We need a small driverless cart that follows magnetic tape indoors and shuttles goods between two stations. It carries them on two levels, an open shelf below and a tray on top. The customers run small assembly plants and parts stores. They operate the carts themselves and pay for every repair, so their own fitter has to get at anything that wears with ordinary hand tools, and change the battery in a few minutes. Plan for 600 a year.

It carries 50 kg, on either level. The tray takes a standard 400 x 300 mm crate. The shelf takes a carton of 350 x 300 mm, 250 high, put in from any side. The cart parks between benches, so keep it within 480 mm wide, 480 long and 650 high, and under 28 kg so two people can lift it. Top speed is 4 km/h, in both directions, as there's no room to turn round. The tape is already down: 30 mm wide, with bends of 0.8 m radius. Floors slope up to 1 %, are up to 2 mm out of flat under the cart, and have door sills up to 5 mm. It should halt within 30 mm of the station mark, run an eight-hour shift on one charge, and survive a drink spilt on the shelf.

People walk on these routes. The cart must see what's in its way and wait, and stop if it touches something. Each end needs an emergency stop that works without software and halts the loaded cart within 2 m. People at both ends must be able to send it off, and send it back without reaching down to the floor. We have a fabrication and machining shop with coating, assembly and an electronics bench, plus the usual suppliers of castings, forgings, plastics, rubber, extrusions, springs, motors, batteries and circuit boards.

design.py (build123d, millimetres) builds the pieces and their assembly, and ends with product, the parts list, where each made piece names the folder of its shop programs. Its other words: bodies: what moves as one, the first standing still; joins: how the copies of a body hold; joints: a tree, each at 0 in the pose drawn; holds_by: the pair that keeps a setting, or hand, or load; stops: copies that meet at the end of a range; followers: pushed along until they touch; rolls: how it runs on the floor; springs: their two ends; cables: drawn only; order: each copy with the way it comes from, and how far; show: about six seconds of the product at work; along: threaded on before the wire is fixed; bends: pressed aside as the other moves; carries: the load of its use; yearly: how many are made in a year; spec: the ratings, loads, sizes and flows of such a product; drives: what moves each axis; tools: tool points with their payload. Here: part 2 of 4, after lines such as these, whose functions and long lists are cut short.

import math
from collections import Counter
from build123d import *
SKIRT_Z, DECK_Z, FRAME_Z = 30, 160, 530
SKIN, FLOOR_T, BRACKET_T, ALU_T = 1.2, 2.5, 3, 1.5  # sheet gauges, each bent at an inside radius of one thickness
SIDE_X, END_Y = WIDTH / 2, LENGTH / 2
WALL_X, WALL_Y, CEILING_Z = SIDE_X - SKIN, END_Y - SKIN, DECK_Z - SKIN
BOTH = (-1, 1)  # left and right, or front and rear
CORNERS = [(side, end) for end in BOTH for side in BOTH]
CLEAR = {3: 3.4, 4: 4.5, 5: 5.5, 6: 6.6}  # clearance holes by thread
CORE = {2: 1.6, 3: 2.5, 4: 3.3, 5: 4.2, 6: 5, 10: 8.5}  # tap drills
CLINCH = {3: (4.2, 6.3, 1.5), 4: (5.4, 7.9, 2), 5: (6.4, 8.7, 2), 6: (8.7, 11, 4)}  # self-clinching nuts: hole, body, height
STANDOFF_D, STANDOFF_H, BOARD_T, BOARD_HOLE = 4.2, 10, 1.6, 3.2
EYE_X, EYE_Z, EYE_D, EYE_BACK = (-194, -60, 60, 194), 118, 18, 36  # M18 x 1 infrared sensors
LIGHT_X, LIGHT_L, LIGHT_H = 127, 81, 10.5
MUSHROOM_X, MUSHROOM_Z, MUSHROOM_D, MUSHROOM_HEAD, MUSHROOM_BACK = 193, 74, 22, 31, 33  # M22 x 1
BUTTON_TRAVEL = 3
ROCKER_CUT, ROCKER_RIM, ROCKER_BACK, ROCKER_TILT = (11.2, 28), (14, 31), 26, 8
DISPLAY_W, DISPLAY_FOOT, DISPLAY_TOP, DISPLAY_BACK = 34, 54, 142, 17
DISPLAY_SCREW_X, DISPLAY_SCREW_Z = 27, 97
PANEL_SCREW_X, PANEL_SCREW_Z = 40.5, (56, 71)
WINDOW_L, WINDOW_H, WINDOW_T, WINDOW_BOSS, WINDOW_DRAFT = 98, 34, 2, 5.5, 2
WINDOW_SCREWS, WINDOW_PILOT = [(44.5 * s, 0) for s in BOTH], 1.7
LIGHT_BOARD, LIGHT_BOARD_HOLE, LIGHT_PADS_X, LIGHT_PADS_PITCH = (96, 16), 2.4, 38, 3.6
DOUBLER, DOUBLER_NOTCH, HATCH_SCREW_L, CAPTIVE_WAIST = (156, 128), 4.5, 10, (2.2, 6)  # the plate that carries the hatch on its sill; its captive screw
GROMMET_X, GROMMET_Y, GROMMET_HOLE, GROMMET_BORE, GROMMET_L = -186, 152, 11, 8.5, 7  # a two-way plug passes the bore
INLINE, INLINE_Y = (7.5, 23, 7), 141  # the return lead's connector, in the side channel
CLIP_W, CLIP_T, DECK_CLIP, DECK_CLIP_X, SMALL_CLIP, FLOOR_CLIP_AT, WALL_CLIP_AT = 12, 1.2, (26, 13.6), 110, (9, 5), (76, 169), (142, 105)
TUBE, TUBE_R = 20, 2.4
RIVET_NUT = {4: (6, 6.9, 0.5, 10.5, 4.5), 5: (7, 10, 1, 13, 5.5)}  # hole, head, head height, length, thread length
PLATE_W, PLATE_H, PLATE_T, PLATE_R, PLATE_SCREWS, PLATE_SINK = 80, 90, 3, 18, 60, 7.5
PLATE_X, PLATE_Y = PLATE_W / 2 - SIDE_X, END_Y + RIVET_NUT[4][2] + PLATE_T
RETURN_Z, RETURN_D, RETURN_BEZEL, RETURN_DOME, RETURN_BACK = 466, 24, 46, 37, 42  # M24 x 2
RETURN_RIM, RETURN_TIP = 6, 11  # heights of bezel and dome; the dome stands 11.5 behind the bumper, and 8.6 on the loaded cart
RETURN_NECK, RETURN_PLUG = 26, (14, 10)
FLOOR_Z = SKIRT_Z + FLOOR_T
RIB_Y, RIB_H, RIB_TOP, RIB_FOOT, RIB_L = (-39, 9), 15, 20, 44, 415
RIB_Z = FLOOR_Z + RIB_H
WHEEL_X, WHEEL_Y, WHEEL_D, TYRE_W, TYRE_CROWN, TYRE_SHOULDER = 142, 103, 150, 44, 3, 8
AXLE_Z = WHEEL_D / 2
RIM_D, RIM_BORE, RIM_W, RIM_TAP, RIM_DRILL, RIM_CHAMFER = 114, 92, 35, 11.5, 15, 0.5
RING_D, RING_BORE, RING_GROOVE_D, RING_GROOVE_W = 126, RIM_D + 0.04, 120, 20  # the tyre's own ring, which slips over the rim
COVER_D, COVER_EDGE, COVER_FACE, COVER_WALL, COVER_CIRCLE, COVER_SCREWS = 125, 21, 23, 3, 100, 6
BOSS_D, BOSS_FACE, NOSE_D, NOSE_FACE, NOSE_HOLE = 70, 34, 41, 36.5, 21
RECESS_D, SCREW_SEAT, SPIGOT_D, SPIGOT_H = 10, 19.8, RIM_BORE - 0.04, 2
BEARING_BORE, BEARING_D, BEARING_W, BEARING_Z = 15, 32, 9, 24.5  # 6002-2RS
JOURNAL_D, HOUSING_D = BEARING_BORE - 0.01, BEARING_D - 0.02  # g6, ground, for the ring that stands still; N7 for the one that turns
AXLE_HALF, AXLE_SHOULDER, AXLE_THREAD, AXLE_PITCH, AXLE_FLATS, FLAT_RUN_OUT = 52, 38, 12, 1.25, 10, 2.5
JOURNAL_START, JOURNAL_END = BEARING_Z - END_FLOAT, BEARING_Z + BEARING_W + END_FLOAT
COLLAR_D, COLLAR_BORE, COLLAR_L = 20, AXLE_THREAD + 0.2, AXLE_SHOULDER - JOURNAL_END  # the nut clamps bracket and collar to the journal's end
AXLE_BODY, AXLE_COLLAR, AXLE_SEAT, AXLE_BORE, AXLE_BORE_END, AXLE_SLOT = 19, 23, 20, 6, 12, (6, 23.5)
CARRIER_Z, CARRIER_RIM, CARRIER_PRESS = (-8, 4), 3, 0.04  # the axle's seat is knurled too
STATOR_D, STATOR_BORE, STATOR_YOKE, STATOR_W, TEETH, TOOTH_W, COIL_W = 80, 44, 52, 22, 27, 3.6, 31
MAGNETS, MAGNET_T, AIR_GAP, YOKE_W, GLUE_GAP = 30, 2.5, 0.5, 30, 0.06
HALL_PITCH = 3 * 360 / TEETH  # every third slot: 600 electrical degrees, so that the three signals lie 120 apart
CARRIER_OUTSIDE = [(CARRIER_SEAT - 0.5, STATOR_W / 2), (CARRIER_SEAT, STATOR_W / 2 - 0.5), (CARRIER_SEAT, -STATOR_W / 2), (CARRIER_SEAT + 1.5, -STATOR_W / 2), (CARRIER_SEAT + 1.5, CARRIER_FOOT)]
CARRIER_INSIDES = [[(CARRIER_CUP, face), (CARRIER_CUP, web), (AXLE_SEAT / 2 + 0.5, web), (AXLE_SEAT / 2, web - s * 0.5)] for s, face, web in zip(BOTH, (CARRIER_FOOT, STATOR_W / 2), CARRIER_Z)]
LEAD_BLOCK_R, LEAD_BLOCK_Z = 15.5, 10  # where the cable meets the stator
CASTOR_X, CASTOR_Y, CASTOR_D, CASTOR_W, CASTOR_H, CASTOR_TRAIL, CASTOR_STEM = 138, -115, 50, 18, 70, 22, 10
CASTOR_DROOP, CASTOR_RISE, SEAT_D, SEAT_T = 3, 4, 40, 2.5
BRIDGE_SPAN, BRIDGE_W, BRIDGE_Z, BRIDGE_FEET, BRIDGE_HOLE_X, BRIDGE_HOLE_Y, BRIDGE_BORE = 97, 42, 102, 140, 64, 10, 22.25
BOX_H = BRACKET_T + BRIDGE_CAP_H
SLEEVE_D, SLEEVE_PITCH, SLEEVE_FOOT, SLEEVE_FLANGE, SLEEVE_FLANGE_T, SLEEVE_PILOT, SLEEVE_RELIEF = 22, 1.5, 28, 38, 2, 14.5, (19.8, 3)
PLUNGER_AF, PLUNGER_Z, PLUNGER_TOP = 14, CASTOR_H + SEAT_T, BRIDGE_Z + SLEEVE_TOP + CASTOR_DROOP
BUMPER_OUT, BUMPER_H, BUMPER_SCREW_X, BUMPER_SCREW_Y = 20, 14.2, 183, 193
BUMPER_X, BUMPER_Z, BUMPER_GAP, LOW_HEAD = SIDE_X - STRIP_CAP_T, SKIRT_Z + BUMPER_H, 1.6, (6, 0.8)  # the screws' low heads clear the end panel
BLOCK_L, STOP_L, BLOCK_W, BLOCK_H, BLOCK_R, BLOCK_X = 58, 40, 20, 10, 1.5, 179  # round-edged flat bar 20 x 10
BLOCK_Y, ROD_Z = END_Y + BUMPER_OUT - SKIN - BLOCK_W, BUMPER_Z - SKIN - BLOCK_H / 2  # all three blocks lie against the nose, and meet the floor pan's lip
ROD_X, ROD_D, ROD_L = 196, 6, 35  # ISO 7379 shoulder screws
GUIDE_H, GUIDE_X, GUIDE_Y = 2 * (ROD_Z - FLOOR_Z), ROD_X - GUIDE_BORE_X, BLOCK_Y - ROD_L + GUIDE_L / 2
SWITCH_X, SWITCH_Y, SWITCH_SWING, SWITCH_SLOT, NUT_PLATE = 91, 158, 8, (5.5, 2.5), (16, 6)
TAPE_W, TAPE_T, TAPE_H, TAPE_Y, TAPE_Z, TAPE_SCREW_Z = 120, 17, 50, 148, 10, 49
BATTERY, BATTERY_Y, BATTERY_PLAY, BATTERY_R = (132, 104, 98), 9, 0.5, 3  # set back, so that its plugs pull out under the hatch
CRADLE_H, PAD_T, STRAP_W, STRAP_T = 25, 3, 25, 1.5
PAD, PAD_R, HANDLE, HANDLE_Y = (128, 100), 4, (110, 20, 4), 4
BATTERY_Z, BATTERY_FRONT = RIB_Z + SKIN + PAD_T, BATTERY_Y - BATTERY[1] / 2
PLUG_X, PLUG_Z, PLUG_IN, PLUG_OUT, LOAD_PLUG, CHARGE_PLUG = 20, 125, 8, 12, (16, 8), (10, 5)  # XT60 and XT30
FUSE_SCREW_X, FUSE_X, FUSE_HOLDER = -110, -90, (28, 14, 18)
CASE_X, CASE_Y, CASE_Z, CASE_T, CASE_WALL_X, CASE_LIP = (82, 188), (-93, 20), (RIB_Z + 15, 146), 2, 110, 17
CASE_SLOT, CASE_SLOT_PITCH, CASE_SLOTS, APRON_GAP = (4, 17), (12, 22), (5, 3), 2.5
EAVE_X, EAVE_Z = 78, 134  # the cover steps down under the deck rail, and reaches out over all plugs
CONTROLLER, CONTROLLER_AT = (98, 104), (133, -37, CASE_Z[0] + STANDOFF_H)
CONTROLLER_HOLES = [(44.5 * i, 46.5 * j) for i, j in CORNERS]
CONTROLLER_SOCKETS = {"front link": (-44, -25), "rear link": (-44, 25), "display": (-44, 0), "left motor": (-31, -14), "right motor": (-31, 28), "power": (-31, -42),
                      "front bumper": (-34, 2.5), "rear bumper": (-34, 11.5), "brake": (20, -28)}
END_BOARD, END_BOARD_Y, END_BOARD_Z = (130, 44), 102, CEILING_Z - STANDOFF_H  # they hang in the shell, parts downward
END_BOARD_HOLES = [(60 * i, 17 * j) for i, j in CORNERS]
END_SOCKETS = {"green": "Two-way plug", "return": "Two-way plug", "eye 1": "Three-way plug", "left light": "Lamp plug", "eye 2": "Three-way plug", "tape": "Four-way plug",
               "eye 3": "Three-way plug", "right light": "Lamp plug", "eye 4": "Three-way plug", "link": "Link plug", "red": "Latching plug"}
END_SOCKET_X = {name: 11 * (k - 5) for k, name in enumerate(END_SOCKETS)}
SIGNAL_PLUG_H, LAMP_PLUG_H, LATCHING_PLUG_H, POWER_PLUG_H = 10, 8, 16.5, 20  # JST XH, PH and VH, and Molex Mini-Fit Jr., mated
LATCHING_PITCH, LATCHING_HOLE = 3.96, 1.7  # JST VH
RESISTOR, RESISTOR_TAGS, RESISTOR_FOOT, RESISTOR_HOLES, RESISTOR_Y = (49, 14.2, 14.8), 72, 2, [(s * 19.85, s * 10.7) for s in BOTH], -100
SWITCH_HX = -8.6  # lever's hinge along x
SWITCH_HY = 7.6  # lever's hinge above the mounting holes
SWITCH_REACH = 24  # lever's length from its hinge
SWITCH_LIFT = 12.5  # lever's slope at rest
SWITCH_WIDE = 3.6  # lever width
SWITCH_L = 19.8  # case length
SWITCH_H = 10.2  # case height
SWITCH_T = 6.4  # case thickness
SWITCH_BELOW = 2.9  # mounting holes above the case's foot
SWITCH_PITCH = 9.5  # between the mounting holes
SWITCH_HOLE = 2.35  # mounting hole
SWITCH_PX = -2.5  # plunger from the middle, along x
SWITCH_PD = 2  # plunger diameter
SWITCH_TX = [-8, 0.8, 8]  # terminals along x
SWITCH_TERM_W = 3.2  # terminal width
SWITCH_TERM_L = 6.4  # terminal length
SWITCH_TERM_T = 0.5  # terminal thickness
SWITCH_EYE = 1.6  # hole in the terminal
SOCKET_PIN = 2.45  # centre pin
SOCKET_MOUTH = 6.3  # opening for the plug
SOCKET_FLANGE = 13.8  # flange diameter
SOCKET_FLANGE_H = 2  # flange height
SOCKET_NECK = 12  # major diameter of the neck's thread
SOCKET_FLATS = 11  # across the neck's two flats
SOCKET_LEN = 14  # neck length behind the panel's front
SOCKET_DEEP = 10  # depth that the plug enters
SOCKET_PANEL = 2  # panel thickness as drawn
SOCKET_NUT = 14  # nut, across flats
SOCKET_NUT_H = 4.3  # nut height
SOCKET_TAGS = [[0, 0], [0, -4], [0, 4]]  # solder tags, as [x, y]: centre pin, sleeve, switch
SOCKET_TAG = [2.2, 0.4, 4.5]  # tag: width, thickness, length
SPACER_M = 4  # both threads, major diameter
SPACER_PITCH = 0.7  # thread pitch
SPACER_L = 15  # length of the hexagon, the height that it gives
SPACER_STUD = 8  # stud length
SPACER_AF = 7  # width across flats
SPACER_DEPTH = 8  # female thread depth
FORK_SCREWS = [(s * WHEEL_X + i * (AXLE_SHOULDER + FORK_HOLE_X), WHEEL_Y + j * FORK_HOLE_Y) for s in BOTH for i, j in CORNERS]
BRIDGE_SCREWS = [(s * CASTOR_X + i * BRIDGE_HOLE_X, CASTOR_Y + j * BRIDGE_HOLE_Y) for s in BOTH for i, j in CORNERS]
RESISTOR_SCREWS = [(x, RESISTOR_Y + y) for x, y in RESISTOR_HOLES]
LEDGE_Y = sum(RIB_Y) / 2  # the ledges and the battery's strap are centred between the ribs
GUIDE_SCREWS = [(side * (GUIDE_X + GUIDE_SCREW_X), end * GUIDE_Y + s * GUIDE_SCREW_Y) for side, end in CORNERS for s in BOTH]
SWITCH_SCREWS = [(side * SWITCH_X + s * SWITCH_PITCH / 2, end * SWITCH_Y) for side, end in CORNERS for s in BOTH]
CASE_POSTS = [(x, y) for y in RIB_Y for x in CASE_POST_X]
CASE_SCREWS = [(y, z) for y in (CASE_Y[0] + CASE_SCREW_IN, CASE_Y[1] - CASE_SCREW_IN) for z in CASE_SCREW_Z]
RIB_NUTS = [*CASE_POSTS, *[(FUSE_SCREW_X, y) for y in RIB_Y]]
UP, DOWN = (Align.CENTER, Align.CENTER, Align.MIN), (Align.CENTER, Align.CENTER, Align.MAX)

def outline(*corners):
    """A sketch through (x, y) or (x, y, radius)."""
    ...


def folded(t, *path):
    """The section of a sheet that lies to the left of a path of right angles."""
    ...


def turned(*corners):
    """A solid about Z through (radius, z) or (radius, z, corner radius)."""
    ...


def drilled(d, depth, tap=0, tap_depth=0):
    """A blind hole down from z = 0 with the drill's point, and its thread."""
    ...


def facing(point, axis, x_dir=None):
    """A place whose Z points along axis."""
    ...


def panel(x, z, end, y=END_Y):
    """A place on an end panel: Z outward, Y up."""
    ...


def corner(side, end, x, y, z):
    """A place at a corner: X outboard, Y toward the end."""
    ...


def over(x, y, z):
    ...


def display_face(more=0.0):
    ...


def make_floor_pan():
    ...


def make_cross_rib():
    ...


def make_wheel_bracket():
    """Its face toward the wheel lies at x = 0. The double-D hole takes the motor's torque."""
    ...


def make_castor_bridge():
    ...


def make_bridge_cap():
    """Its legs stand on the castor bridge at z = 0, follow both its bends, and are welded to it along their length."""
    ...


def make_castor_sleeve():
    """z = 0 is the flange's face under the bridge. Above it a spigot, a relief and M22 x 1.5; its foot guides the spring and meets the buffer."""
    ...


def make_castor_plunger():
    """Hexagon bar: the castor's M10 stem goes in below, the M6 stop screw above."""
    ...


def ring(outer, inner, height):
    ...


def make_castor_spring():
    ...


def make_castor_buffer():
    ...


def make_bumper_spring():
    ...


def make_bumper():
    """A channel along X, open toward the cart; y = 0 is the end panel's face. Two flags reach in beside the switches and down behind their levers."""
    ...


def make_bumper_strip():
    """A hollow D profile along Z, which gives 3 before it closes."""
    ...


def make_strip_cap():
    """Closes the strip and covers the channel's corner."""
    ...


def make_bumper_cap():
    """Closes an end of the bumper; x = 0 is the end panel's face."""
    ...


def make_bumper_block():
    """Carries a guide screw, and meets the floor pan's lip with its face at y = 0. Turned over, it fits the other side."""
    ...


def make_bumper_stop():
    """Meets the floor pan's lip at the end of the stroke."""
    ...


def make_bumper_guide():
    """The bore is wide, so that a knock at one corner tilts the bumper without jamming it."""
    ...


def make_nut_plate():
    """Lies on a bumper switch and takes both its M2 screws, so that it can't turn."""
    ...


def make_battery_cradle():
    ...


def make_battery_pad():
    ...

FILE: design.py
def make_controller_case():
    """Open toward the battery, where the plugs are. Its origin is the middle of the board's footprint, underneath."""
    x0, x1 = (x - CONTROLLER_AT[0] for x in CASE_X)
    y0, y1 = (y - CONTROLLER_AT[1] for y in CASE_Y)
    wall, top, bend = CASE_WALL_X - CONTROLLER_AT[0], CASE_Z[1] - CASE_Z[0], 2 * CASE_T
    with BuildPart() as case:
        with BuildSketch():
            add(outline((x0, y0 + bend, 2), (x1 - 3 * CASE_T, y0 + bend), (x1 - 3 * CASE_T, y1 - bend), (x0, y1 - bend, 2)))
        extrude(amount=CASE_T)
        with BuildSketch(Plane.YZ.offset(wall)):
            add(folded(CASE_T, (y0, top), (y0, 0), (y1, 0), (y1, top)))
        extrude(amount=x1 - 3 * CASE_T - wall)
        with BuildSketch(Plane.XY.offset(2 * bend)):  # lips for the cover
            add(folded(CASE_T, (wall, y0), (x1, y0), (x1, y0 + CASE_LIP)))
            add(folded(CASE_T, (x1, y1 - CASE_LIP), (x1, y1), (wall, y1)))
        extrude(amount=top - 2 * bend)
        with BuildSketch(Plane.XZ):
            with Locations(((wall + x1 - bend) / 2, top / 2 + CASE_T)):
                with GridLocations(*CASE_SLOT_PITCH, *CASE_SLOTS):
                    SlotOverall(CASE_SLOT[1], CASE_SLOT[0], rotation=90)
        extrude(amount=y1 - y0, both=True, mode=Mode.SUBTRACT)
        with Locations(*[(x, y, CASE_T) for x, y in CONTROLLER_HOLES]):
            Hole(STANDOFF_D / 2, CASE_T)
        with Locations(*[(x - CONTROLLER_AT[0], y - CONTROLLER_AT[1], CASE_T) for x, y in CASE_POSTS]):
            Hole(CLEAR[4] / 2, CASE_T)
        with Locations(*[facing((x1, y - CONTROLLER_AT[1], z - CASE_Z[0]), (1, 0, 0)) for y, z in CASE_SCREWS]):
            Hole(CLINCH[3][0] / 2, CASE_T)
    return case.part


def make_controller_cover():
    """x = 0 lies on the case's lips, z = 0 on its walls. An apron stands between the rear slots and the tyre, and an eave keeps drips off the plugs."""
    half, foot, top, edge = (CASE_Y[1] - CASE_Y[0]) / 2, CASE_Z[0] + CASE_T - CASE_Z[1], 2 * ALU_T, CASE_WALL_X - CASE_X[1]
    apron, step, eave = half + APRON_GAP + ALU_T, edge - 3 * ALU_T, EAVE_Z - CASE_Z[1]
    with BuildPart() as cover:
        with BuildSketch(Plane.XZ):
            add(folded(ALU_T, (ALU_T, foot), (ALU_T, top), (step, top), (step, eave), (EAVE_X - CASE_X[1], eave)))
        extrude(amount=half, both=True)
        with BuildSketch(Plane.YZ.offset(edge)):
            add(folded(ALU_T, (apron, foot), (apron, top), (half, top)))
        extrude(amount=-edge - 3 * ALU_T)
        with Locations(*[facing((ALU_T, y - sum(CASE_Y) / 2, z - CASE_Z[1]), (1, 0, 0)) for y, z in CASE_SCREWS]):
            Hole(CLEAR[3] / 2, ALU_T)
    return cover.part


def bare_board(size, holes, d=BOARD_HOLE, latching=None):
    """latching: the place of a socket whose pins need large holes."""
    with BuildPart() as board:
        with BuildSketch():
            Rectangle(*size)
            with Locations(*holes):
                Circle(d / 2, mode=Mode.SUBTRACT)
            if latching:
                with Locations(latching), GridLocations(0, LATCHING_PITCH, 1, 2):
                    Circle(LATCHING_HOLE / 2, mode=Mode.SUBTRACT)
        extrude(amount=BOARD_T)
    return board.part


def make_controller_board():
    return bare_board(CONTROLLER, CONTROLLER_HOLES, latching=CONTROLLER_SOCKETS["brake"])


def make_end_board():
    return bare_board(END_BOARD, END_BOARD_HOLES, latching=(END_SOCKET_X["red"], 0))


def make_light_board():
    return bare_board(LIGHT_BOARD, WINDOW_SCREWS, LIGHT_BOARD_HOLE)


# Hub wheel


def axle_end(s, stock):
    """(radius, z) from the tip of one end to the axle's body: M12 x 1.25, then the bearing seat, with `stock` on it for grinding."""
    thread, seat = AXLE_THREAD / 2, JOURNAL_D / 2 + stock
    return [(r, s * z) for r, z in ((thread - 1, AXLE_HALF), (thread, AXLE_HALF - 1), (thread, JOURNAL_END), (JOURNAL_D / 2 - 0.3, JOURNAL_END), (seat, JOURNAL_END - 0.3 - stock), (seat, JOURNAL_START), (AXLE_BODY / 2, JOURNAL_START))]


def axle_inner(stock=0.0):
    seat = (AXLE_SEAT + CARRIER_PRESS) / 2
    return [*axle_end(1, stock), (AXLE_BODY / 2, CARRIER_Z[1] + 1.5), (seat, CARRIER_Z[1]), (seat, CARRIER_Z[0]), (AXLE_COLLAR / 2, CARRIER_Z[0])]


def axle_outer(stock=0.0):
    return [*axle_end(-1, stock), (AXLE_BODY / 2, CARRIER_Z[0] - 3), (AXLE_COLLAR / 2, CARRIER_Z[0] - 3)]


def make_axle():
    with BuildPart() as axle:
        add(turned((0, AXLE_HALF), *axle_inner(), *reversed(axle_outer()), (0, -AXLE_HALF)))
        with Locations((0, 0, AXLE_HALF)):  # the cable's way: along the bore and out through the slot
            add(drilled(AXLE_BORE, AXLE_HALF - AXLE_BORE_END), mode=Mode.SUBTRACT)
        with BuildSketch(Plane.YZ):
            with Locations((0, sum(AXLE_SLOT) / 2)):
                SlotOverall(AXLE_SLOT[1] - AXLE_SLOT[0], AXLE_BORE + 0.4, rotation=90)
        extrude(amount=AXLE_BODY, mode=Mode.SUBTRACT)
        with BuildSketch(Plane.YZ):  # the flats run out under the collars
            with Locations(*[(i * (AXLE_FLATS + AXLE_BODY) / 2, j * AXLE_HALF) for i, j in CORNERS]):
                RectangleRounded(AXLE_BODY, 2 * (AXLE_HALF - AXLE_SHOULDER + FLAT_RUN_OUT), FLAT_RUN_OUT)
        extrude(amount=AXLE_BODY, both=True, mode=Mode.SUBTRACT)
    return axle.part


def make_axle_collar():
    return ring(COLLAR_D, COLLAR_BORE, COLLAR_L)


def make_stator_carrier():
    """A cup, pressed on the axle against its collar; the stator is bonded on against the shoulder."""
    return turned(*CARRIER_OUTSIDE, *CARRIER_INSIDES[0], *reversed(CARRIER_INSIDES[1]))


def make_wheel_rim():
    out, bore, half = RIM_D / 2, RIM_BORE / 2, RIM_W / 2
    side = [(bore, half - RIM_CHAMFER), (bore + RIM_CHAMFER, half), (out - RIM_CHAMFER, half), (out, half - RIM_CHAMFER)]
    with BuildPart() as rim:
        add(turned(*side, *[(r, -z) for r, z in reversed(side)]))
        for s in BOTH:
            with Locations(facing((0, 0, s * half), (0, 0, s))):
                with PolarLocations(COVER_CIRCLE / 2, COVER_SCREWS):
                    add(drilled(CORE[4], RIM_DRILL, 4, RIM_TAP), mode=Mode.SUBTRACT)
    return rim.part


def make_tyre_ring():
    """Slips over the rim. It is turned 0.05 wider than the rim, so that both covers grip it; drawn equal."""
    out, bore, half, groove = RING_D / 2, RING_BORE / 2, RIM_W / 2, RING_GROOVE_W / 2
    side = [(bore, half), (out, half), (out, groove), (RING_GROOVE_D / 2, groove)]
    return turned(*side, *[(r, -z) for r, z in reversed(side)])


def make_tyre():
    """Solid rubber, moulded on its ring and keyed in the groove."""
    half, edge, seat = TYRE_W / 2, WHEEL_D / 2 - TYRE_CROWN, RING_D / 2
    side = [(edge, half), (seat + 0.4, half), (seat, RIM_W / 2), (seat, RING_GROOVE_W / 2), (RING_GROOVE_D / 2, RING_GROOVE_W / 2)]
    with BuildPart() as tyre:
        with BuildSketch(Plane.XZ) as section:
            with BuildLine():
                Polyline(*side, *[(r, -z) for r, z in reversed(side)])
                ThreePointArc((edge, -half), (WHEEL_D / 2, 0), (edge, half))
            make_face()
            fillet(section.vertices().group_by(Axis.X)[-1], TYRE_SHOULDER)
        revolve(axis=Axis.Z)
    return tyre.part


def make_wheel_cover(stock=0.0):
    """A die casting with six ribs; spigot, joint face and bearing seat are turned. With `stock` on these faces, it is the raw casting."""
    joint, spigot, seat, boss = RIM_W / 2, SPIGOT_D / 2, HOUSING_D / 2, BOSS_D / 2
    floor, roof, lip, mouth = BEARING_Z + BEARING_W, BOSS_FACE - COVER_WALL, joint - SPIGOT_H, BEARING_Z - 0.5
    outside = [(NOSE_HOLE / 2 + 0.15, NOSE_FACE), (NOSE_D / 2 - 0.2, NOSE_FACE, 1), (NOSE_D / 2, BOSS_FACE, 0.8), (boss - 0.4, BOSS_FACE, 1.5), (boss, COVER_FACE, 1), (COVER_D / 2 - 7, COVER_FACE, 12), (COVER_D / 2 - 0.15, COVER_EDGE, 0.8), (COVER_D / 2, joint)]
    pilot = [(COVER_D / 2, joint - stock), (spigot + stock + 0.1, joint - stock), (spigot + stock, lip)] if stock else [(spigot, joint), (spigot, lip + 0.4), (spigot - 0.4, lip)]
    inside = [(spigot - 2.4, lip), (spigot - 2.8, COVER_FACE - COVER_WALL, 1), (boss - COVER_WALL, COVER_FACE - COVER_WALL, 2), (boss - COVER_WALL - 0.7, roof, 1), (seat + 3.5, roof, 1), (seat + 3, mouth)]
    bearing = [(seat - stock / 2, mouth), (seat - 1.5 * stock, floor - stock), (seat - 2.4, floor - stock)] if stock else [(seat + 0.5, mouth), (seat, BEARING_Z), (seat, floor), (seat - 2.5, floor)]
    with BuildPart() as cover:
        add(turned(*outside, *pilot, *inside, *bearing, (seat - 2.7, floor + 0.7), (NOSE_HOLE / 2, floor + 0.7)))
        with BuildSketch(Plane.XY.offset(BEARING_Z + 1)):
            with PolarLocations((seat + boss) / 2, COVER_SCREWS, start_angle=30):
                Rectangle(boss - seat - 4, 2)
        extrude(amount=roof - BEARING_Z, taper=-3)
        fillet([e for e in cover.edges(Select.NEW) if e.is_interior], 0.6)
        with Locations((0, 0, SCREW_SEAT)):
            with PolarLocations(COVER_CIRCLE / 2, COVER_SCREWS):
                add(turned((0, 0), (RECESS_D / 2 - 0.2, 0, 0.6), (RECESS_D / 2 + 0.1, 4), (0, 4)), mode=Mode.SUBTRACT)
                Cone(CLEAR[4] / 2, CLEAR[4] / 2 + 0.15, SCREW_SEAT - joint + stock, align=DOWN, mode=Mode.SUBTRACT)
    return cover.part


# Bought units: motor and bearings


def make_stator_stack():
    with BuildPart() as stack:
        with BuildSketch():
            with PolarLocations(STATOR_D / 2, TEETH, 180 / TEETH):
                Rectangle(STATOR_D - STATOR_YOKE + 2, TOOTH_W)
                Rectangle(3.4, 2 * TOOTH_W + 0.4)  # pole shoes
            Circle(STATOR_D / 2, mode=Mode.INTERSECT)
            Circle(STATOR_YOKE / 2)
            Circle(STATOR_BORE / 2, mode=Mode.SUBTRACT)
        extrude(amount=STATOR_W / 2, both=True)
    return stack.part


def make_stator_windings():
    root, tip, slope = STATOR_YOKE / 2 + 0.5, STATOR_D / 2 - 1.9, math.tan(math.pi / TEETH)
    with BuildPart() as one:
        for r in (root, tip):
            with BuildSketch(Plane.YZ.offset(r)):
                RectangleRounded(2 * r * slope - 0.3, COIL_W, 2.5)
        loft()
        Box(2 * STATOR_D, TOOTH_W, STATOR_W, mode=Mode.SUBTRACT)
    with BuildPart() as windings:
        with PolarLocations(0, TEETH, 180 / TEETH):
            add(one.part)
        with Locations((0, 0, STATOR_W / 2 + 0.5)):  # the links from coil to coil
            add(ring(2 * root + 2, 2 * root - 2, 1.2))
    return windings.part


def make_hall_board():
    """Three Hall sensors, each over a slot, and the block where the cable ends."""
    with BuildPart() as board:
        with BuildSketch(Plane.XY.offset(COIL_W / 2)):
            Circle(STATOR_D / 2)
            add(outline((LEAD_BLOCK_R, -7), (STATOR_D / 2, -60), (STATOR_D / 2, 60), (LEAD_BLOCK_R, 7)), mode=Mode.INTERSECT)
        extrude(amount=1.2)
        with Locations((LEAD_BLOCK_R + 1.25, 0, COIL_W / 2)):
            Box(2.5, 8, COIL_W / 2 - LEAD_BLOCK_Z + 3.5, align=DOWN)
        with Locations((0, 0, COIL_W / 2)):
            with PolarLocations(STATOR_D / 2 - 1, 3, -HALL_PITCH, 3 * HALL_PITCH):
                Box(1.4, 4, (COIL_W - STATOR_W) / 2 - 0.2, align=DOWN)
    return board.part


def make_magnet_ring():
    face = STATOR_D / 2 + AIR_GAP
    with BuildPart() as rotor:
        with Locations((0, 0, -YOKE_W / 2)):
            add(ring(RIM_BORE - GLUE_GAP, 2 * (face + MAGNET_T), YOKE_W))
        with PolarLocations(face + MAGNET_T / 2 + 0.25, MAGNETS):
            Box(MAGNET_T + 0.5, 7.6, STATOR_W + 2)
    return rotor.part


def make_bearing_inner():
    return ring(20.4, BEARING_BORE, BEARING_W)


def make_bearing_outer():
    r, w = BEARING_D / 2, BEARING_W
    return turned((r, 0), (r, w), (13.3, w), (13.3, w - 0.3), (10.25, w - 0.3), (10.25, 0.3), (13.3, 0.3), (13.3, 0))


# Bought units: castor, trailing toward +X


def make_castor_head():
    with BuildPart() as head:
        add(turned((0, 15), (CASTOR_STEM / 2 - 1, 15), (CASTOR_STEM / 2, 14), (CASTOR_STEM / 2, 0), (18, 0, 2), (18, -4), (6, -4), (6, -6.4), (8.5, -6.4), (8.5, -8.4), (0, -8.4)))
    return head.part


def make_castor_fork():
    top, axle, gap = -4.2, CASTOR_D / 2 - CASTOR_H, CASTOR_W + 4
    with BuildPart() as fork:
        with BuildSketch(Plane.XY.offset(top)):
            Circle(18)
            Rectangle(25, gap + 4)
            Circle(6.1, mode=Mode.SUBTRACT)
        extrude(amount=-2)
        for s in BOTH:
            with BuildSketch(Plane.XZ.offset(s * (gap / 2 + 1))):
                add(outline((-12.5, top), (-12.5, top - 2), (CASTOR_TRAIL - 4.5, axle - 8, 6), (CASTOR_TRAIL + 10.5, axle - 8, 6), (12.5, top - 2), (12.5, top)))
            extrude(amount=1, both=True)
        with Locations(facing((CASTOR_TRAIL, 0, axle), (0, 1, 0))):
            Cylinder(5, gap + 9)
            Cylinder(5, gap, mode=Mode.SUBTRACT)
            Cylinder(3, gap)
    return fork.part


def make_castor_wheel():
    r, half = CASTOR_D / 2, CASTOR_W / 2
    side = [(3.1, half + 1.8), (6.9, half + 1.8), (6.9, half / 2), (18.5, half / 2), (18.5, half), (r, half, 3.6)]
    with BuildPart() as wheel:
        with Locations(facing((CASTOR_TRAIL, 0, r - CASTOR_H), (0, 1, 0))):
            add(turned(*side, *[(p[0], -p[1], *p[2:]) for p in reversed(side)]))
    return wheel.part


# Bought units: panel parts, with the panel's face at z = 0


def dome(radius, z, rise):
    with BuildPart() as cap:
        with BuildSketch(Plane.XZ):
            with BuildLine():
                Polyline((radius, z), (0, z), (0, z + rise))
                TangentArc((0, z + rise), (radius, z), tangent=(1, 0))
            make_face()
        revolve(axis=Axis.Z)
    return cap.part


def make_infrared_sensor():
    r = EYE_D / 2
    return turned((0, -EYE_BACK), (r - 1, -EYE_BACK), (r, 1 - EYE_BACK), (r, 0), (11.5, 0), (11.5, 5, 1), (r, 5), (r, 8, 0.5), (7.8, 8), (7.8, 5), (0, 5))


def make_infrared_lens():
    with BuildPart() as lens:
        with Locations((0, 0, 5)):
            Cylinder(7.8, 2, align=UP)
        with Locations(*[(s * 3.5, 0, 0) for s in BOTH]):  # sender and receiver
            add(dome(3.3, 7, 1.6))
    return lens.part


def make_mushroom_body():
    r = MUSHROOM_D / 2
    with BuildPart() as body:
        add(turned((0, -25), (r, -25), (r, 0), (12.5, 0), (12.5, 2), (11.5, 3), (8.6, 3), (8.6, -6 - BUTTON_TRAVEL), (0, -6 - BUTTON_TRAVEL)))
        with Locations((0, 0, -25)):  # contact block with its plug
            Box(14, 12, MUSHROOM_BACK - 25, align=DOWN)
    return body.part


def make_mushroom_head():
    with BuildPart() as head:
        add(turned((0, -6), (8.5, -6), (8.5, 8), (MUSHROOM_HEAD / 2, 8, 0.5), (MUSHROOM_HEAD / 2, 12), (0, 12)))
        add(dome(MUSHROOM_HEAD / 2, 12, 4))
    return head.part


def make_return_body():
    r, well = RETURN_D / 2, RETURN_DOME / 2 + 0.2
    socket = [(0, RETURN_PLUG[1] - RETURN_NECK), (RETURN_PLUG[0] / 2, RETURN_PLUG[1] - RETURN_NECK), (RETURN_PLUG[0] / 2, -RETURN_NECK)]
    return turned(*socket, (r, -RETURN_NECK), (r, 0), (RETURN_BEZEL / 2, 0), (RETURN_BEZEL / 2 - 0.5, RETURN_RIM, 2), (well, RETURN_RIM), (well, 1.5), (0, 1.5))


def make_return_switch():
    """A V3 microswitch in its holder, which plugs into the button's neck once the nut is on."""
    with BuildPart() as holder:
        with Locations((0, 0, -RETURN_NECK)):
            Cylinder(RETURN_PLUG[0] / 2, RETURN_PLUG[1], align=UP)
            Box(11, 28, RETURN_BACK - RETURN_NECK + 5, align=DOWN)
    return holder.part


def make_return_dome():
    with BuildPart() as cap:
        with Locations((0, 0, 1.5 + BUTTON_TRAVEL)):
            Cylinder(RETURN_DOME / 2, RETURN_RIM - 1.5 - BUTTON_TRAVEL, align=UP)
        add(dome(RETURN_DOME / 2, RETURN_RIM, RETURN_TIP - RETURN_RIM))
    return cap.part


def make_return_nut():
    with BuildPart() as nut:
        add(ring(33, RETURN_D, 2))
        add(ring(28.5, RETURN_D, 8))
        with PolarLocations(15, 12):
            Box(3, 2, 8, align=UP)
    return nut.part


def make_rocker_housing():
    w, h = ROCKER_CUT
    with BuildPart() as housing:
        with BuildSketch():
            RectangleRounded(*ROCKER_RIM, 1)
        extrude(amount=2.2)
        Box(w - 0.3, h - 0.3, ROCKER_BACK - 9, align=DOWN)
        with BuildSketch(Plane.YZ):  # snap wedges
            add(outline((h / 2 - 0.2, -SKIN), (h / 2 + 0.5, -SKIN), (h / 2 + 0.5, -3), (h / 2 - 0.2, -11)))
            mirror(about=Plane.YZ)
        extrude(amount=w / 4, both=True)
        with Locations((0, 0, -6)):
            Box(w - 1.7, h - 2.3, 10, align=UP, mode=Mode.SUBTRACT)
        with Locations(facing((0, 0, 1.1), (1, 0, 0))):
            Cylinder(0.65, w - 0.8, mode=Mode.SUBTRACT)
        with Locations(*[(0, s * 6, 9 - ROCKER_BACK) for s in BOTH]):  # 6.3 mm tabs
            Box(6.3, 0.8, 9, align=DOWN)
    return housing.part


def make_rocker():
    """About its pivot, level."""
    r, rise = ROCKER_CUT[1] / 2 - 1.3, math.tan(math.radians(ROCKER_TILT))
    with BuildPart() as rocker:
        with BuildSketch(Plane.YZ):
            Circle(r)
            add(outline((-r, -2), (r, -2), (r, 2.5 + r * rise), (0, 2.5), (-r, 2.5 + r * rise)), mode=Mode.INTERSECT)
        extrude(amount=ROCKER_CUT[0] / 2 - 1, both=True)
        with Locations(facing((0, 0, 0), (1, 0, 0))):
            Cylinder(0.6, ROCKER_CUT[0] - 0.9)
    return rocker.part


def make_display():
    """Its origin lies on the panel's face, at floor level."""
    with BuildPart() as display:
        with BuildSketch(Plane.XY.offset(-SKIN)):
            add(display_face())
        extrude(amount=SKIN + 2.5)
        chamfer(display.faces().sort_by(Axis.Z)[-1].edges(), 0.6)
        with BuildSketch(Plane.XY.offset(-SKIN)):
            add(display_face(3))
        extrude(amount=SKIN - DISPLAY_BACK)
        with BuildSketch(Plane.XY.offset(-SKIN)):
            with Locations((0, DISPLAY_SCREW_Z)):
                SlotCenterToCenter(2 * DISPLAY_SCREW_X, 10)
        extrude(amount=-7)
        with Locations(*[(s * DISPLAY_SCREW_X, DISPLAY_SCREW_Z, -SKIN) for s in BOTH]):
            Cylinder(3 / 2, 7, align=DOWN, mode=Mode.SUBTRACT)
        with Locations((0, DISPLAY_FOOT + DISPLAY_W / 2, 0)):
            Cylinder(7, 3, align=UP, mode=Mode.SUBTRACT)
    return display.part


def make_power_button():
    return turned((0, 0), (7, 0), (7, 2), (6.4, 2), (6.4, 3.4, 0.6), (0, 3.4))


def make_tape_sensor():
    """Its back lies at y = 0; eight lamps show which channels see the tape."""
    with BuildPart() as sensor:
        Box(TAPE_W, TAPE_T, TAPE_H, align=(Align.CENTER, Align.MIN, Align.MIN))
        fillet(sensor.edges().filter_by(Axis.Z), 1.5)
        with Locations(*[facing((s * PANEL_SCREW_X, 0, TAPE_SCREW_Z - TAPE_Z), (0, -1, 0)) for s in BOTH]):
            Hole(3 / 2, 8)
        with Locations(facing((0, TAPE_T, 10), (0, 1, 0))):
            with GridLocations(12.5, 0, 8, 1):
                Hole(2.5, 0.6)
    return sensor.part


# Bought units: battery, fuse and plugs


def make_battery():
    """A webbing sling runs round the cells under the wrap; its slack lies on top as the handle."""
    span, wide, rise = HANDLE
    with BuildPart() as pack:
        Box(*BATTERY, align=UP)
        fillet(pack.edges().filter_by(Axis.Y), BATTERY_R)
        with BuildSketch(Plane((0, HANDLE_Y, BATTERY[2]), (1, 0, 0), (0, -1, 0))):
            Trapezoid(span, rise, 20, align=(Align.CENTER, Align.MIN))
            Trapezoid(span - 6 * STRAP_T, rise - STRAP_T, 20, align=(Align.CENTER, Align.MIN), mode=Mode.SUBTRACT)
        extrude(amount=wide / 2, both=True)
        for s, size in zip(BOTH, (LOAD_PLUG, CHARGE_PLUG)):
            with BuildSketch(Plane.XZ.offset(BATTERY[1] / 2)):
                with Locations((s * PLUG_X, PLUG_Z - BATTERY_Z)):
                    add(keyed(*[v - 0.04 for v in size]))
            extrude(amount=-PLUG_IN, mode=Mode.SUBTRACT)
    return pack.part


def keyed(w, h):
    return outline((-w / 2, -h / 2), (w / 2 - h / 3, -h / 2), (w / 2, -h / 6), (w / 2, h / 6), (w / 2 - h / 3, h / 2), (-w / 2, h / 2))


def make_battery_plug(size):
    with BuildPart() as plug:
        with BuildSketch(Plane.XY.offset(-PLUG_IN)):
            add(keyed(*size))
        extrude(amount=PLUG_IN + PLUG_OUT)
    return plug.part


def make_battery_strap():
    wide, narrow, top = BATTERY[0] / 2 + BATTERY_PLAY + SKIN, BATTERY[0] / 2 + 0.1, BATTERY_Z + BATTERY[2] - RIB_Z

    def loop(t):
        side = [(wide + t, -t, 2 * SKIN + t), (wide + t, CRADLE_H + 1), (narrow + t, top + t, BATTERY_R + t)]
        return outline(*side, *[(-p[0], *p[1:]) for p in reversed(side)])

    with BuildPart() as strap:
        with BuildSketch(Plane.XZ):
            add(loop(STRAP_T))
            add(loop(0), mode=Mode.SUBTRACT)
        extrude(amount=STRAP_W / 2, both=True)
    return strap.part


def make_fuse_holder():
    with BuildPart() as holder:
        with BuildSketch():
            with Locations(((FUSE_SCREW_X - FUSE_X) / 2, 0)):
                SlotCenterToCenter(FUSE_X - FUSE_SCREW_X, 11)
            with Locations((FUSE_SCREW_X - FUSE_X, 0)):
                Circle(CLEAR[4] / 2, mode=Mode.SUBTRACT)
        extrude(amount=2.5)
        Box(*FUSE_HOLDER, align=UP)
        with Locations(*[(s * 4.6, 0, FUSE_HOLDER[2]) for s in BOTH]):
            Box(5.2, 0.65, 6.5, align=DOWN, mode=Mode.SUBTRACT)
    return holder.part


def make_fuse():
    """ATO blade fuse."""
    with BuildPart() as fuse:
        Box(19, 5, 12, align=UP)
        with Locations(*[(s * 4.6, 0, 0) for s in BOTH]):
            Box(5.2, 0.7, 6.5, align=DOWN)
    return fuse.part


def make_signal_plug(ways):
    """JST XH header with its keyed plug, along Y."""
    with BuildPart() as plug:
        Box(5.75, 2.5 * ways + 2.4, 7, align=UP)
        Box(4.1, 2.5 * ways + 0.8, SIGNAL_PLUG_H, align=UP)
        with Locations(*[(2.3, s * 1.25 * (ways - 1), 0) for s in BOTH]):
            Box(1, 1, SIGNAL_PLUG_H - 1, align=UP)
    return plug.part


def make_lamp_plug():
    """JST PH two-way header with its keyed plug, along Y."""
    with BuildPart() as plug:
        Box(4.5, 5.9, 6, align=UP)
        Box(3.4, 4.8, LAMP_PLUG_H, align=UP)
        with Locations((1.8, 0, 0)):
            Box(0.9, 1, LAMP_PLUG_H - 1, align=UP)
    return plug.part


def make_latching_plug():
    """JST VH two-way header with its latched plug, along Y."""
    with BuildPart() as plug:
        Box(8.5, 7.9, 3.2, align=UP)
        Box(6.4, 7.9, LATCHING_PLUG_H, align=UP)
        with Locations((4.2, 0, 6)):
            Box(2, 4, 9, align=UP)
    return plug.part


def make_return_connector():
    """JST SM two-way plug and socket, mated, along Y."""
    wide, long, high = INLINE
    with BuildPart() as pair:
        Box(wide, long / 2, high, align=(Align.CENTER, Align.MAX, Align.MIN))
        Box(wide - 1.5, long, high - 1, align=UP)
        with Locations((0, 0, high - 1)):  # the latch
            Box(3, long / 2, 3, align=UP)
    return pair.part

def make_brake_resistor():
    length, wide, high = RESISTOR
    with BuildPart() as resistor:
        Box(*RESISTOR, align=UP)
        fillet(resistor.edges().filter_by(Axis.X).group_by(Axis.Z)[-1], 4)
        with BuildSketch():  # two feet, across a diagonal
            with Locations(*RESISTOR_HOLES):
                RectangleRounded(length - 2 * RESISTOR_HOLES[1][0], 8, 0.5)
                Circle(BOARD_HOLE / 2, mode=Mode.SUBTRACT)
        extrude(amount=RESISTOR_FOOT)
        with Locations(facing((0, 0, high / 2), (1, 0, 0))):
            Cylinder(1, RESISTOR_TAGS)
    return resistor.part


def make_power_plug(ways):
    """Mini-Fit Jr. header with its latched plug, along Y."""
    with BuildPart() as plug:
        Box(9.6, 2.1 * ways + 1.2, 12.8, align=UP)
        Box(8.6, 2.1 * ways + 0.4, POWER_PLUG_H, align=UP)
        with Locations((-5.4, 0, 8)):
            Box(2.4, 3.4, 11, align=UP)
    return plug.part


def make_grommet():
    """A nylon snap bushing: four barbed fingers spring in as it is pushed through the sheet."""
    r, bore = GROMMET_HOLE / 2 - 0.05, GROMMET_BORE / 2
    with BuildPart() as bush:
        add(turned((bore, 1.6, 0.6), (r + 1.2, 1.6, 0.6), (r + 1.2, 0), (r, 0), (r, -SKIN), (r + 0.45, -SKIN), (r + 0.45, -SKIN - 1), (r - 0.2, -GROMMET_L), (bore, -GROMMET_L)))
        with PolarLocations(0, 2, angular_range=180):
            Box(2 * GROMMET_HOLE, 2, GROMMET_L, align=DOWN, mode=Mode.SUBTRACT)
    return bush.part


def make_deck_grommet():
    """Slit rubber, slipped round its lead and pressed into the deck, whose hole squeezes it shut. The slit isn't drawn, and the bore is drawn open."""
    r, bore, foot = GROMMET_HOLE / 2 - 0.05, 1.1, -SKIN - 3.5
    return turned((bore, 1.6), (r + 2, 1.6, 0.6), (r + 2, 0), (r, 0), (r, -SKIN), (r + 0.45, -SKIN), (r - 0.2, foot), (bore, foot))


def make_cable_clip(length, height):
    """A self-adhesive nylon clip for leads along X; they slip in past the lip at -Y."""
    half, under = length / 2, height - CLIP_T
    with BuildPart() as clip:
        with BuildSketch(Plane.YZ):
            add(outline((-half, 0), (half, 0), (half, height, 1.5), (-half, height, 1.5), (-half, CLIP_T + 1.5), (CLIP_T - half, CLIP_T + 1), (CLIP_T - half, under), (half - CLIP_T, under), (half - CLIP_T, CLIP_T), (-half, CLIP_T)))
        extrude(amount=CLIP_W / 2, both=True)
    return clip.part


# Catalogue units


def make_switch_case():
    top = SWITCH_H - SWITCH_BELOW
    with BuildPart() as case:
        with Locations((0, top - SWITCH_H / 2, SWITCH_T / 2)):
            Box(SWITCH_L, SWITCH_H, SWITCH_T)
        chamfer(case.edges().filter_by(Axis.Z), 0.4)
        with Locations((-SWITCH_PITCH / 2, 0, SWITCH_T / 2), (SWITCH_PITCH / 2, 0, SWITCH_T / 2)):
            Cylinder(SWITCH_HOLE / 2, SWITCH_T, mode=Mode.SUBTRACT)
        with Locations((SWITCH_PX, top - 1.4, SWITCH_T / 2)):
            Box(SWITCH_PD + 0.9, 2.8, SWITCH_PD + 0.1, mode=Mode.SUBTRACT)  # the plunger's guide
        with Locations((SWITCH_HX, SWITCH_HY, SWITCH_T / 2)):
            Cylinder(0.65, SWITCH_WIDE + 0.2, mode=Mode.SUBTRACT)  # groove for the lever's hinge
        with BuildSketch(Plane.XY.offset(SWITCH_T - 1.2)):
            with Locations((0, top - SWITCH_H / 2)):
                Rectangle(SWITCH_L, SWITCH_H)
                Rectangle(SWITCH_L - 0.4, SWITCH_H - 0.4, mode=Mode.SUBTRACT)
        extrude(amount=0.15, mode=Mode.SUBTRACT)  # joint of case and cover
    return case.part


def make_switch_lever():
    under = (SWITCH_PX - SWITCH_HX) * math.tan(math.radians(SWITCH_LIFT)) + SWITCH_HY  # the lever's height over the plunger
    foot = SWITCH_H - SWITCH_BELOW - 1
    with BuildPart() as lever:
        with Locations(Location((SWITCH_HX, SWITCH_HY, SWITCH_T / 2), (0, 0, SWITCH_LIFT))):
            Cylinder(0.6, SWITCH_WIDE)  # rolled end, the hinge
            with Locations((SWITCH_REACH / 2, 0, 0)):
                Box(SWITCH_REACH, 0.3, SWITCH_WIDE)
        with Locations(Location((SWITCH_PX, (under - 0.1 + foot) / 2, SWITCH_T / 2), (90, 0, 0))):
            Cylinder(SWITCH_PD / 2, under - 0.1 - foot)  # the plunger, which follows the lever
    return lever.part


def make_switch_terminals():
    with BuildPart() as tabs:
        with Locations(*[(x, -SWITCH_BELOW - SWITCH_TERM_L / 2, SWITCH_T / 2) for x in SWITCH_TX]):
            Box(SWITCH_TERM_T, SWITCH_TERM_L, SWITCH_TERM_W)
        with Locations(*[Location((x, -SWITCH_BELOW - SWITCH_TERM_L + 2.2, SWITCH_T / 2), (0, 90, 0)) for x in SWITCH_TX]):
            Cylinder(SWITCH_EYE / 2, 2, mode=Mode.SUBTRACT)
    return tabs.part


def make_socket_body():
    with BuildPart() as body:
        Cylinder(SOCKET_NECK / 2, SOCKET_LEN, align=DOWN)
        Box(SOCKET_NECK, SOCKET_FLATS, 2 * SOCKET_LEN, mode=Mode.INTERSECT)  # two flats keep it from turning
        Cylinder(SOCKET_FLANGE / 2, SOCKET_FLANGE_H, align=UP)
        chamfer(body.edges().group_by(Axis.Z)[-1], 0.5)
        with Locations((0, 0, SOCKET_FLANGE_H)):
            Cylinder(SOCKET_MOUTH / 2, SOCKET_DEEP, align=DOWN, mode=Mode.SUBTRACT)
    return body.part


def make_socket_metal():
    wide, thick, long = SOCKET_TAG
    with BuildPart() as metal:
        with Locations((0, 0, SOCKET_FLANGE_H - SOCKET_DEEP)):
            Cylinder(SOCKET_PIN / 2, SOCKET_DEEP - 1, align=UP)
        fillet(metal.edges().group_by(Axis.Z)[-1], 0.3 * SOCKET_PIN)
        for x, y in SOCKET_TAGS:
            with Locations((x, y, -SOCKET_LEN - long / 2)):
                Box(wide, thick, long)
            with Locations(Location((x, y, -SOCKET_LEN - 0.65 * long), (90, 0, 0))):
                Cylinder(0.28 * wide, 2, mode=Mode.SUBTRACT)  # wire eye
    return metal.part


def make_socket_nut():
    with BuildPart() as nut:
        with BuildSketch(Plane.XY.offset(-SOCKET_PANEL)):
            RegularPolygon(SOCKET_NUT / 2, 6, major_radius=False, rotation=30)
            Circle(SOCKET_NECK / 2 + 0.02, mode=Mode.SUBTRACT)
        extrude(amount=-SOCKET_NUT_H)
    return nut.part


def make_spacer_standoff():
    with BuildPart() as standoff:
        Cylinder(0.59 * SPACER_AF, SPACER_L, align=UP)
        chamfer(standoff.edges().filter_by(GeomType.CIRCLE), 0.08 * SPACER_AF)  # turned ends, which cut the hexagon's corners
        with BuildSketch():
            RegularPolygon(SPACER_AF / 2, 6, major_radius=False, rotation=30)
        extrude(amount=SPACER_L, mode=Mode.INTERSECT)
        with Locations((0, 0, SPACER_L)):
            Cylinder(SPACER_M / 2, SPACER_DEPTH, align=DOWN, mode=Mode.SUBTRACT)  # female thread, at its major diameter
        Cylinder(SPACER_M / 2 - 0.65 * SPACER_PITCH, 1.5 * SPACER_PITCH, align=DOWN)  # undercut
        with Locations((0, 0, -1.5 * SPACER_PITCH)):
            Cylinder(SPACER_M / 2, SPACER_STUD - 1.5 * SPACER_PITCH, align=DOWN)  # stud
        chamfer(standoff.edges().group_by(Axis.Z)[0], 0.6 * SPACER_PITCH)
    return standoff.part


# Fasteners


def shank(d, length):
    return [(d / 2, -length + d / 8), (d / 2 - d / 8, -length), (0, -length)]


def cross_recess(d, top):
    with BuildPart() as cross:
        with Locations((0, 0, top)):
            Box(d, d / 5, d / 2, align=DOWN)
            Box(d / 5, d, d / 2, align=DOWN)
    return cross.part


def make_button_screw(d, length):
    head, key = {3: (5.7, 2), 4: (7.6, 2.5), 5: (9.5, 3), 6: (10.5, 4)}[d]
    high = 0.55 * d
    with BuildPart() as screw:
        add(turned((0, high), (0.2 * head, high), (0.42 * head, 0.62 * high, 0.3 * head), (head / 2, 0.15 * high), (head / 2, 0), (d / 2, 0), *shank(d, length)))
        with BuildSketch(Plane.XY.offset(high)):
            RegularPolygon(key / 2, 6, major_radius=False)
        extrude(amount=-0.7 * high, mode=Mode.SUBTRACT)
    return screw.part


def make_pan_screw(d, length):
    head, high = {2: (4, 1.6), 2.2: (4, 1.6), 4: (8, 3.1), 5: (9.5, 3.7)}[d]
    with BuildPart() as screw:
        add(turned((0, high), (head / 2, high, 0.55 * high), (head / 2, 0), (d / 2, 0), *shank(d, length)))
        add(cross_recess(d, high), mode=Mode.SUBTRACT)
    return screw.part


def make_plate_screw():
    """DIN 965 M4 x 16."""
    with BuildPart() as screw:
        add(turned((0, 0), (PLATE_SINK / 2, 0), (2, 2 - PLATE_SINK / 2), *shank(4, 16)))
        add(cross_recess(4, 0), mode=Mode.SUBTRACT)
    return screw.part


def make_low_head_screw():
    """M3 x 6."""
    head, high = LOW_HEAD
    with BuildPart() as screw:
        add(turned((0, high), (head / 2, high, 0.3), (head / 2, 0), (3 / 2, 0), *shank(3, 6)))
        add(cross_recess(2.6, high), mode=Mode.SUBTRACT)
    return screw.part


def make_captive_screw():
    """M3, waisted under its head."""
    with BuildPart() as screw:
        add(make_button_screw(3, HATCH_SCREW_L))
        with Locations(over(0, 0, 0)):
            add(ring(4, *CAPTIVE_WAIST), mode=Mode.SUBTRACT)
    return screw.part


def make_guide_rod():
    with BuildPart() as screw:
        add(turned((0, 4.5), (5, 4.5), (5, 0), (ROD_D / 2 - 0.01, 0), (ROD_D / 2 - 0.01, -ROD_L), (2.5, -ROD_L), *shank(5, ROD_L + 9.5)))
        with BuildSketch(Plane.XY.offset(4.5)):
            RegularPolygon(1.5, 6, major_radius=False)
        extrude(amount=-2.5, mode=Mode.SUBTRACT)
    return screw.part


def make_nut(d, flats, high):
    with BuildPart() as nut:
        with BuildSketch():
            RegularPolygon(flats / 2, 6, major_radius=False, rotation=30)
            Circle(d / 2, mode=Mode.SUBTRACT)
        extrude(amount=high)
    return nut.part


def make_clinch_nut(d):
    hole, body, high = CLINCH[d]
    return turned((d / 2, -0.9), (hole / 2, -0.9), (hole / 2, 0), (body / 2, 0), (body / 2, high), (d / 2, high))


def make_rivet_nut(d):
    hole, head, high, length, thread = RIVET_NUT[d]
    end, neck = high - length, d / 2 + 0.1
    return turned((neck, high), (head / 2, high), (head / 2, 0), (hole / 2, 0), (hole / 2, end + 0.4), (hole / 2 - 0.4, end), (d / 2, end), (d / 2, end + thread), (neck, end + thread))


# Places
TURNS = [Rot(0, 0, 180), Rot(0, 0, 0)]  # front and rear, or left and right
HUBS = [facing((s * WHEEL_X, WHEEL_Y, AXLE_Z), (-s, 0, 0), (0, 0, 1)) for s in BOTH]
HUB_SIDES = [hub * facing((0, 0, 0), (0, 0, s)) for hub in HUBS for s in BOTH]  # outboard, then inboard
CASTORS = [Pos(s * CASTOR_X, CASTOR_Y, 0) * Rot(0, 0, -90) for s in BOTH]
EYES = [panel(x, EYE_Z, end) for end in BOTH for x in EYE_X]
MUSHROOMS = [panel(side * MUSHROOM_X, MUSHROOM_Z, end) for side, end in CORNERS]
WINDOWS = [facing((side * LIGHT_X, end * WALL_Y, EYE_Z), (0, end, 0), (-side, 0, 0)) for side, end in CORNERS]
SWITCHES = [corner(-side, -end, -SWITCH_X, -SWITCH_Y, FLOOR_Z + SWITCH_T / 2) * Pos(0, 0, -SWITCH_T / 2) for side, end in CORNERS]  # levers toward the middle, their tips inboard
HELD_LEVER = Pos(SWITCH_HX, SWITCH_HY) * Rot(0, 0, -SWITCH_SWING) * Pos(-SWITCH_HX, -SWITCH_HY)
RETURNS = [panel(PLATE_X, RETURN_Z, end, PLATE_Y) for end in BOTH]
TAB_FACES = [(Rot(0, 0, angle), reach - TUBE) for angle, reach in ((0, SIDE_X), (180, SIDE_X), (90, END_Y), (270, END_Y))]
LIGHT_BOARD_Z = -WINDOW_T - WINDOW_BOSS - BOARD_T
BEHIND = over(0, 0, -SKIN)
END_SOCKET_Z, CONTROLLER_TOP = END_BOARD_Z - BOARD_T, CONTROLLER_AT[2] + BOARD_T


def end_sockets(plug):
    return [over(END_SOCKET_X[name], end * END_BOARD_Y, END_SOCKET_Z) for end in BOTH for name, kind in END_SOCKETS.items() if kind == plug]


def bumper_nose(x):
    """A place on the rear bumper's nose: X outward, Z along it."""
    return facing((x, END_Y + BUMPER_OUT, SKIRT_Z + BUMPER_H / 2), (1, 0, 0))


def controller_socket(name, z=0.0):
    x, y = CONTROLLER_SOCKETS[name]
    return (CONTROLLER_AT[0] + x, CONTROLLER_AT[1] + y, CONTROLLER_TOP + z)


def each(piece, places):
    return [place * piece for place in places]


if __name__ == "__main__":
    m3, m4, m5, m6 = make_button_screw(3, 6), make_button_screw(4, 8), make_button_screw(5, 8), make_button_screw(6, 10)
    clinch = {d: make_clinch_nut(d) for d in CLINCH}
    standoff, grommet, mushroom, mushroom_head = ring(STANDOFF_D, 3, STANDOFF_H), make_grommet(), make_mushroom_body(), make_mushroom_head()
    assembly = Compound(children=[
        Pos() * make_floor_pan(),  # Floor pan-1
        *each(make_cross_rib(), [Pos(0, y, FLOOR_Z) for y in RIB_Y]),  # Cross rib
        *each(clinch[4], [over(x, y, RIB_Z - SKIN) for x, y in RIB_NUTS]),  # Rib nut
        *each(clinch[6], [over(x, y, SKIRT_Z) for x, y in FORK_SCREWS]),  # Bracket nut
        *each(clinch[5], [over(x, y, SKIRT_Z) for x, y in BRIDGE_SCREWS]),  # Bridge nut
        *each(clinch[3], [over(x, y, SKIRT_Z) for x, y in GUIDE_SCREWS]),  # Guide nut
        *each(make_cable_clip(*SMALL_CLIP), [Pos(side * FLOOR_CLIP_AT[0], end * FLOOR_CLIP_AT[1], FLOOR_Z) * TURNS[end > 0] for side, end in CORNERS]),  # Floor clip
        Pos(0, RESISTOR_Y, FLOOR_Z) * make_brake_resistor(),  # Brake resistor-1
        *each(m3, [Pos(x, y, FLOOR_Z + RESISTOR_FOOT) for x, y in RESISTOR_SCREWS]),  # Resistor screw
        *each(make_axle(), HUBS),  # Axle
        *each(make_stator_carrier(), HUBS),  # Stator carrier
        *each(make_stator_stack(), HUBS),  # Stator stack
        *each(make_stator_windings(), HUBS),  # Stator windings
        *each(make_hall_board(), HUBS),  # Hall board
        *each(make_magnet_ring(), HUBS),  # Magnet ring
        *each(make_wheel_rim(), HUBS),  # Wheel rim
        *each(make_tyre_ring(), HUBS),  # Tyre ring
        *each(make_tyre(), HUBS),  # Tyre
        *each(make_wheel_cover(), HUB_SIDES),  # Wheel cover
        *each(make_bearing_inner(), [p * Pos(0, 0, BEARING_Z) for p in HUB_SIDES]),  # Bearing inner ring
        *each(make_bearing_outer(), [p * Pos(0, 0, BEARING_Z) for p in HUB_SIDES]),  # Bearing outer ring
        *each(make_axle_collar(), [p * Pos(0, 0, JOURNAL_END) for p in HUB_SIDES]),  # Axle collar
        *each(make_pan_screw(4, 12), [p * Rot(0, 0, 360 * k / COVER_SCREWS) * Pos(COVER_CIRCLE / 2, 0, SCREW_SEAT) for p in HUB_SIDES for k in range(COVER_SCREWS)]),  # Cover screw
        *each(make_wheel_bracket(), [Pos(s * WHEEL_X, WHEEL_Y, FLOOR_Z) * turn * Pos(AXLE_SHOULDER, 0, 0) for s in BOTH for turn in TURNS[::-s]]),  # Wheel bracket
        *each(make_nut(AXLE_THREAD, 18, 10.8), [p * Pos(0, 0, AXLE_SHOULDER + BRACKET_T) for p in HUB_SIDES]),  # Axle nut
        *each(m6, [Pos(x, y, FLOOR_Z + BRACKET_T) for x, y in FORK_SCREWS]),  # Bracket screw
        *each(make_castor_bridge(), [Pos(s * CASTOR_X, CASTOR_Y, FLOOR_Z) for s in BOTH]),  # Castor bridge
        *each(make_bridge_cap(), [Pos(s * CASTOR_X, CASTOR_Y, BRIDGE_Z + BRACKET_T) for s in BOTH]),  # Bridge cap
        *each(m5, [Pos(x, y, FLOOR_Z + BRACKET_T) for x, y in BRIDGE_SCREWS]),  # Bridge screw
        *each(make_castor_sleeve(), [p * Pos(0, 0, BRIDGE_Z) for p in CASTORS]),  # Castor sleeve
        *each(make_nut(SLEEVE_D, 30, 8), [p * Pos(0, 0, BRIDGE_Z + BOX_H) for p in CASTORS]),  # Sleeve nut
        *each(make_castor_plunger(), [p * Pos(0, 0, PLUNGER_Z) for p in CASTORS]),  # Castor plunger
        *each(make_castor_spring(), [p * Pos(0, 0, PLUNGER_Z) for p in CASTORS]),  # Castor spring
        *each(make_castor_buffer(), [p * Pos(0, 0, PLUNGER_Z) for p in CASTORS]),  # Castor buffer
        *each(ring(SEAT_D, 10.5, SEAT_T), [p * Pos(0, 0, CASTOR_H) for p in CASTORS]),  # Spring seat
        *each(ring(20, 6.4, 1.5), [p * Pos(0, 0, PLUNGER_TOP) for p in CASTORS]),  # Stop washer
        *each(m6, [p * Pos(0, 0, PLUNGER_TOP + 1.5) for p in CASTORS]),  # Stop screw
        *each(make_castor_head(), [p * Pos(0, 0, CASTOR_H) for p in CASTORS]),  # Castor head
        *each(make_castor_fork(), [p * Pos(0, 0, CASTOR_H) for p in CASTORS]),  # Castor fork
        *each(make_castor_wheel(), [p * Pos(0, 0, CASTOR_H) for p in CASTORS]),  # Castor wheel
        *each(make_bumper(), [turn * Pos(0, END_Y, SKIRT_Z) for turn in TURNS]),  # Bumper
        *each(make_bumper_cap(), [turn * facing((x, END_Y, SKIRT_Z), (1, 0, 0)) for turn in TURNS for x in (-BUMPER_X, BUMPER_X - SKIN)]),  # Bumper cap
        *each(make_bumper_strip(), [turn * bumper_nose(0) for turn in TURNS]),  # Bumper strip
        *each(make_strip_cap(), [turn * bumper_nose(x) for turn in TURNS for x in (-SIDE_X, BUMPER_X)]),  # Strip cap
        *each(make_bumper_block(), [corner(*c, BLOCK_X, BLOCK_Y, ROD_Z) for c in CORNERS]),  # Bumper block
        *each(make_bumper_stop(), [turn * Pos(0, BLOCK_Y, ROD_Z) for turn in TURNS]),  # Bumper stop
        *each(make_low_head_screw(), [turn * Pos(s * BUMPER_SCREW_X, BUMPER_SCREW_Y, BUMPER_Z) for turn in TURNS for s in (-1, 0, 1)]),  # Bumper screw
        *each(make_guide_rod(), [facing((side * ROD_X, end * (BLOCK_Y - ROD_L), ROD_Z), (0, -end, 0)) for side, end in CORNERS]),  # Guide rod
        *each(make_bumper_spring(), [facing((side * ROD_X, end * BLOCK_Y, ROD_Z), (0, -end, 0)) for side, end in CORNERS]),  # Bumper spring
        *each(make_bumper_guide(), [corner(*c, GUIDE_X, GUIDE_Y, ROD_Z) for c in CORNERS]),  # Bumper guide
        *each(make_button_screw(3, 16), [Pos(x, y, FLOOR_Z + GUIDE_H) for x, y in GUIDE_SCREWS]),  # Guide screw
        *each(make_switch_case(), SWITCHES),  # Bumper switch
        *each(make_switch_terminals(), SWITCHES),  # Switch terminals
        *each(make_switch_lever(), [p * HELD_LEVER for p in SWITCHES]),  # Switch lever
        *each(make_pan_screw(2, 12), [over(x, y, SKIRT_Z) for x, y in SWITCH_SCREWS]),  # Switch screw
        *each(make_nut_plate(), [Pos(side * SWITCH_X, end * SWITCH_Y, FLOOR_Z + SWITCH_T) for side, end in CORNERS]),  # Nut plate
        Pos(0, BATTERY_Y, RIB_Z) * make_battery_cradle(),  # Battery cradle-1
        Pos(0, BATTERY_Y, RIB_Z + SKIN) * make_battery_pad(),  # Battery pad-1
        Pos(0, BATTERY_Y, BATTERY_Z) * make_battery(),  # Battery-1
        Pos(0, LEDGE_Y, RIB_Z) * make_battery_strap(),  # Battery strap-1
        panel(-PLUG_X, PLUG_Z, -1, -BATTERY_FRONT) * make_battery_plug(LOAD_PLUG),  # Load plug-1
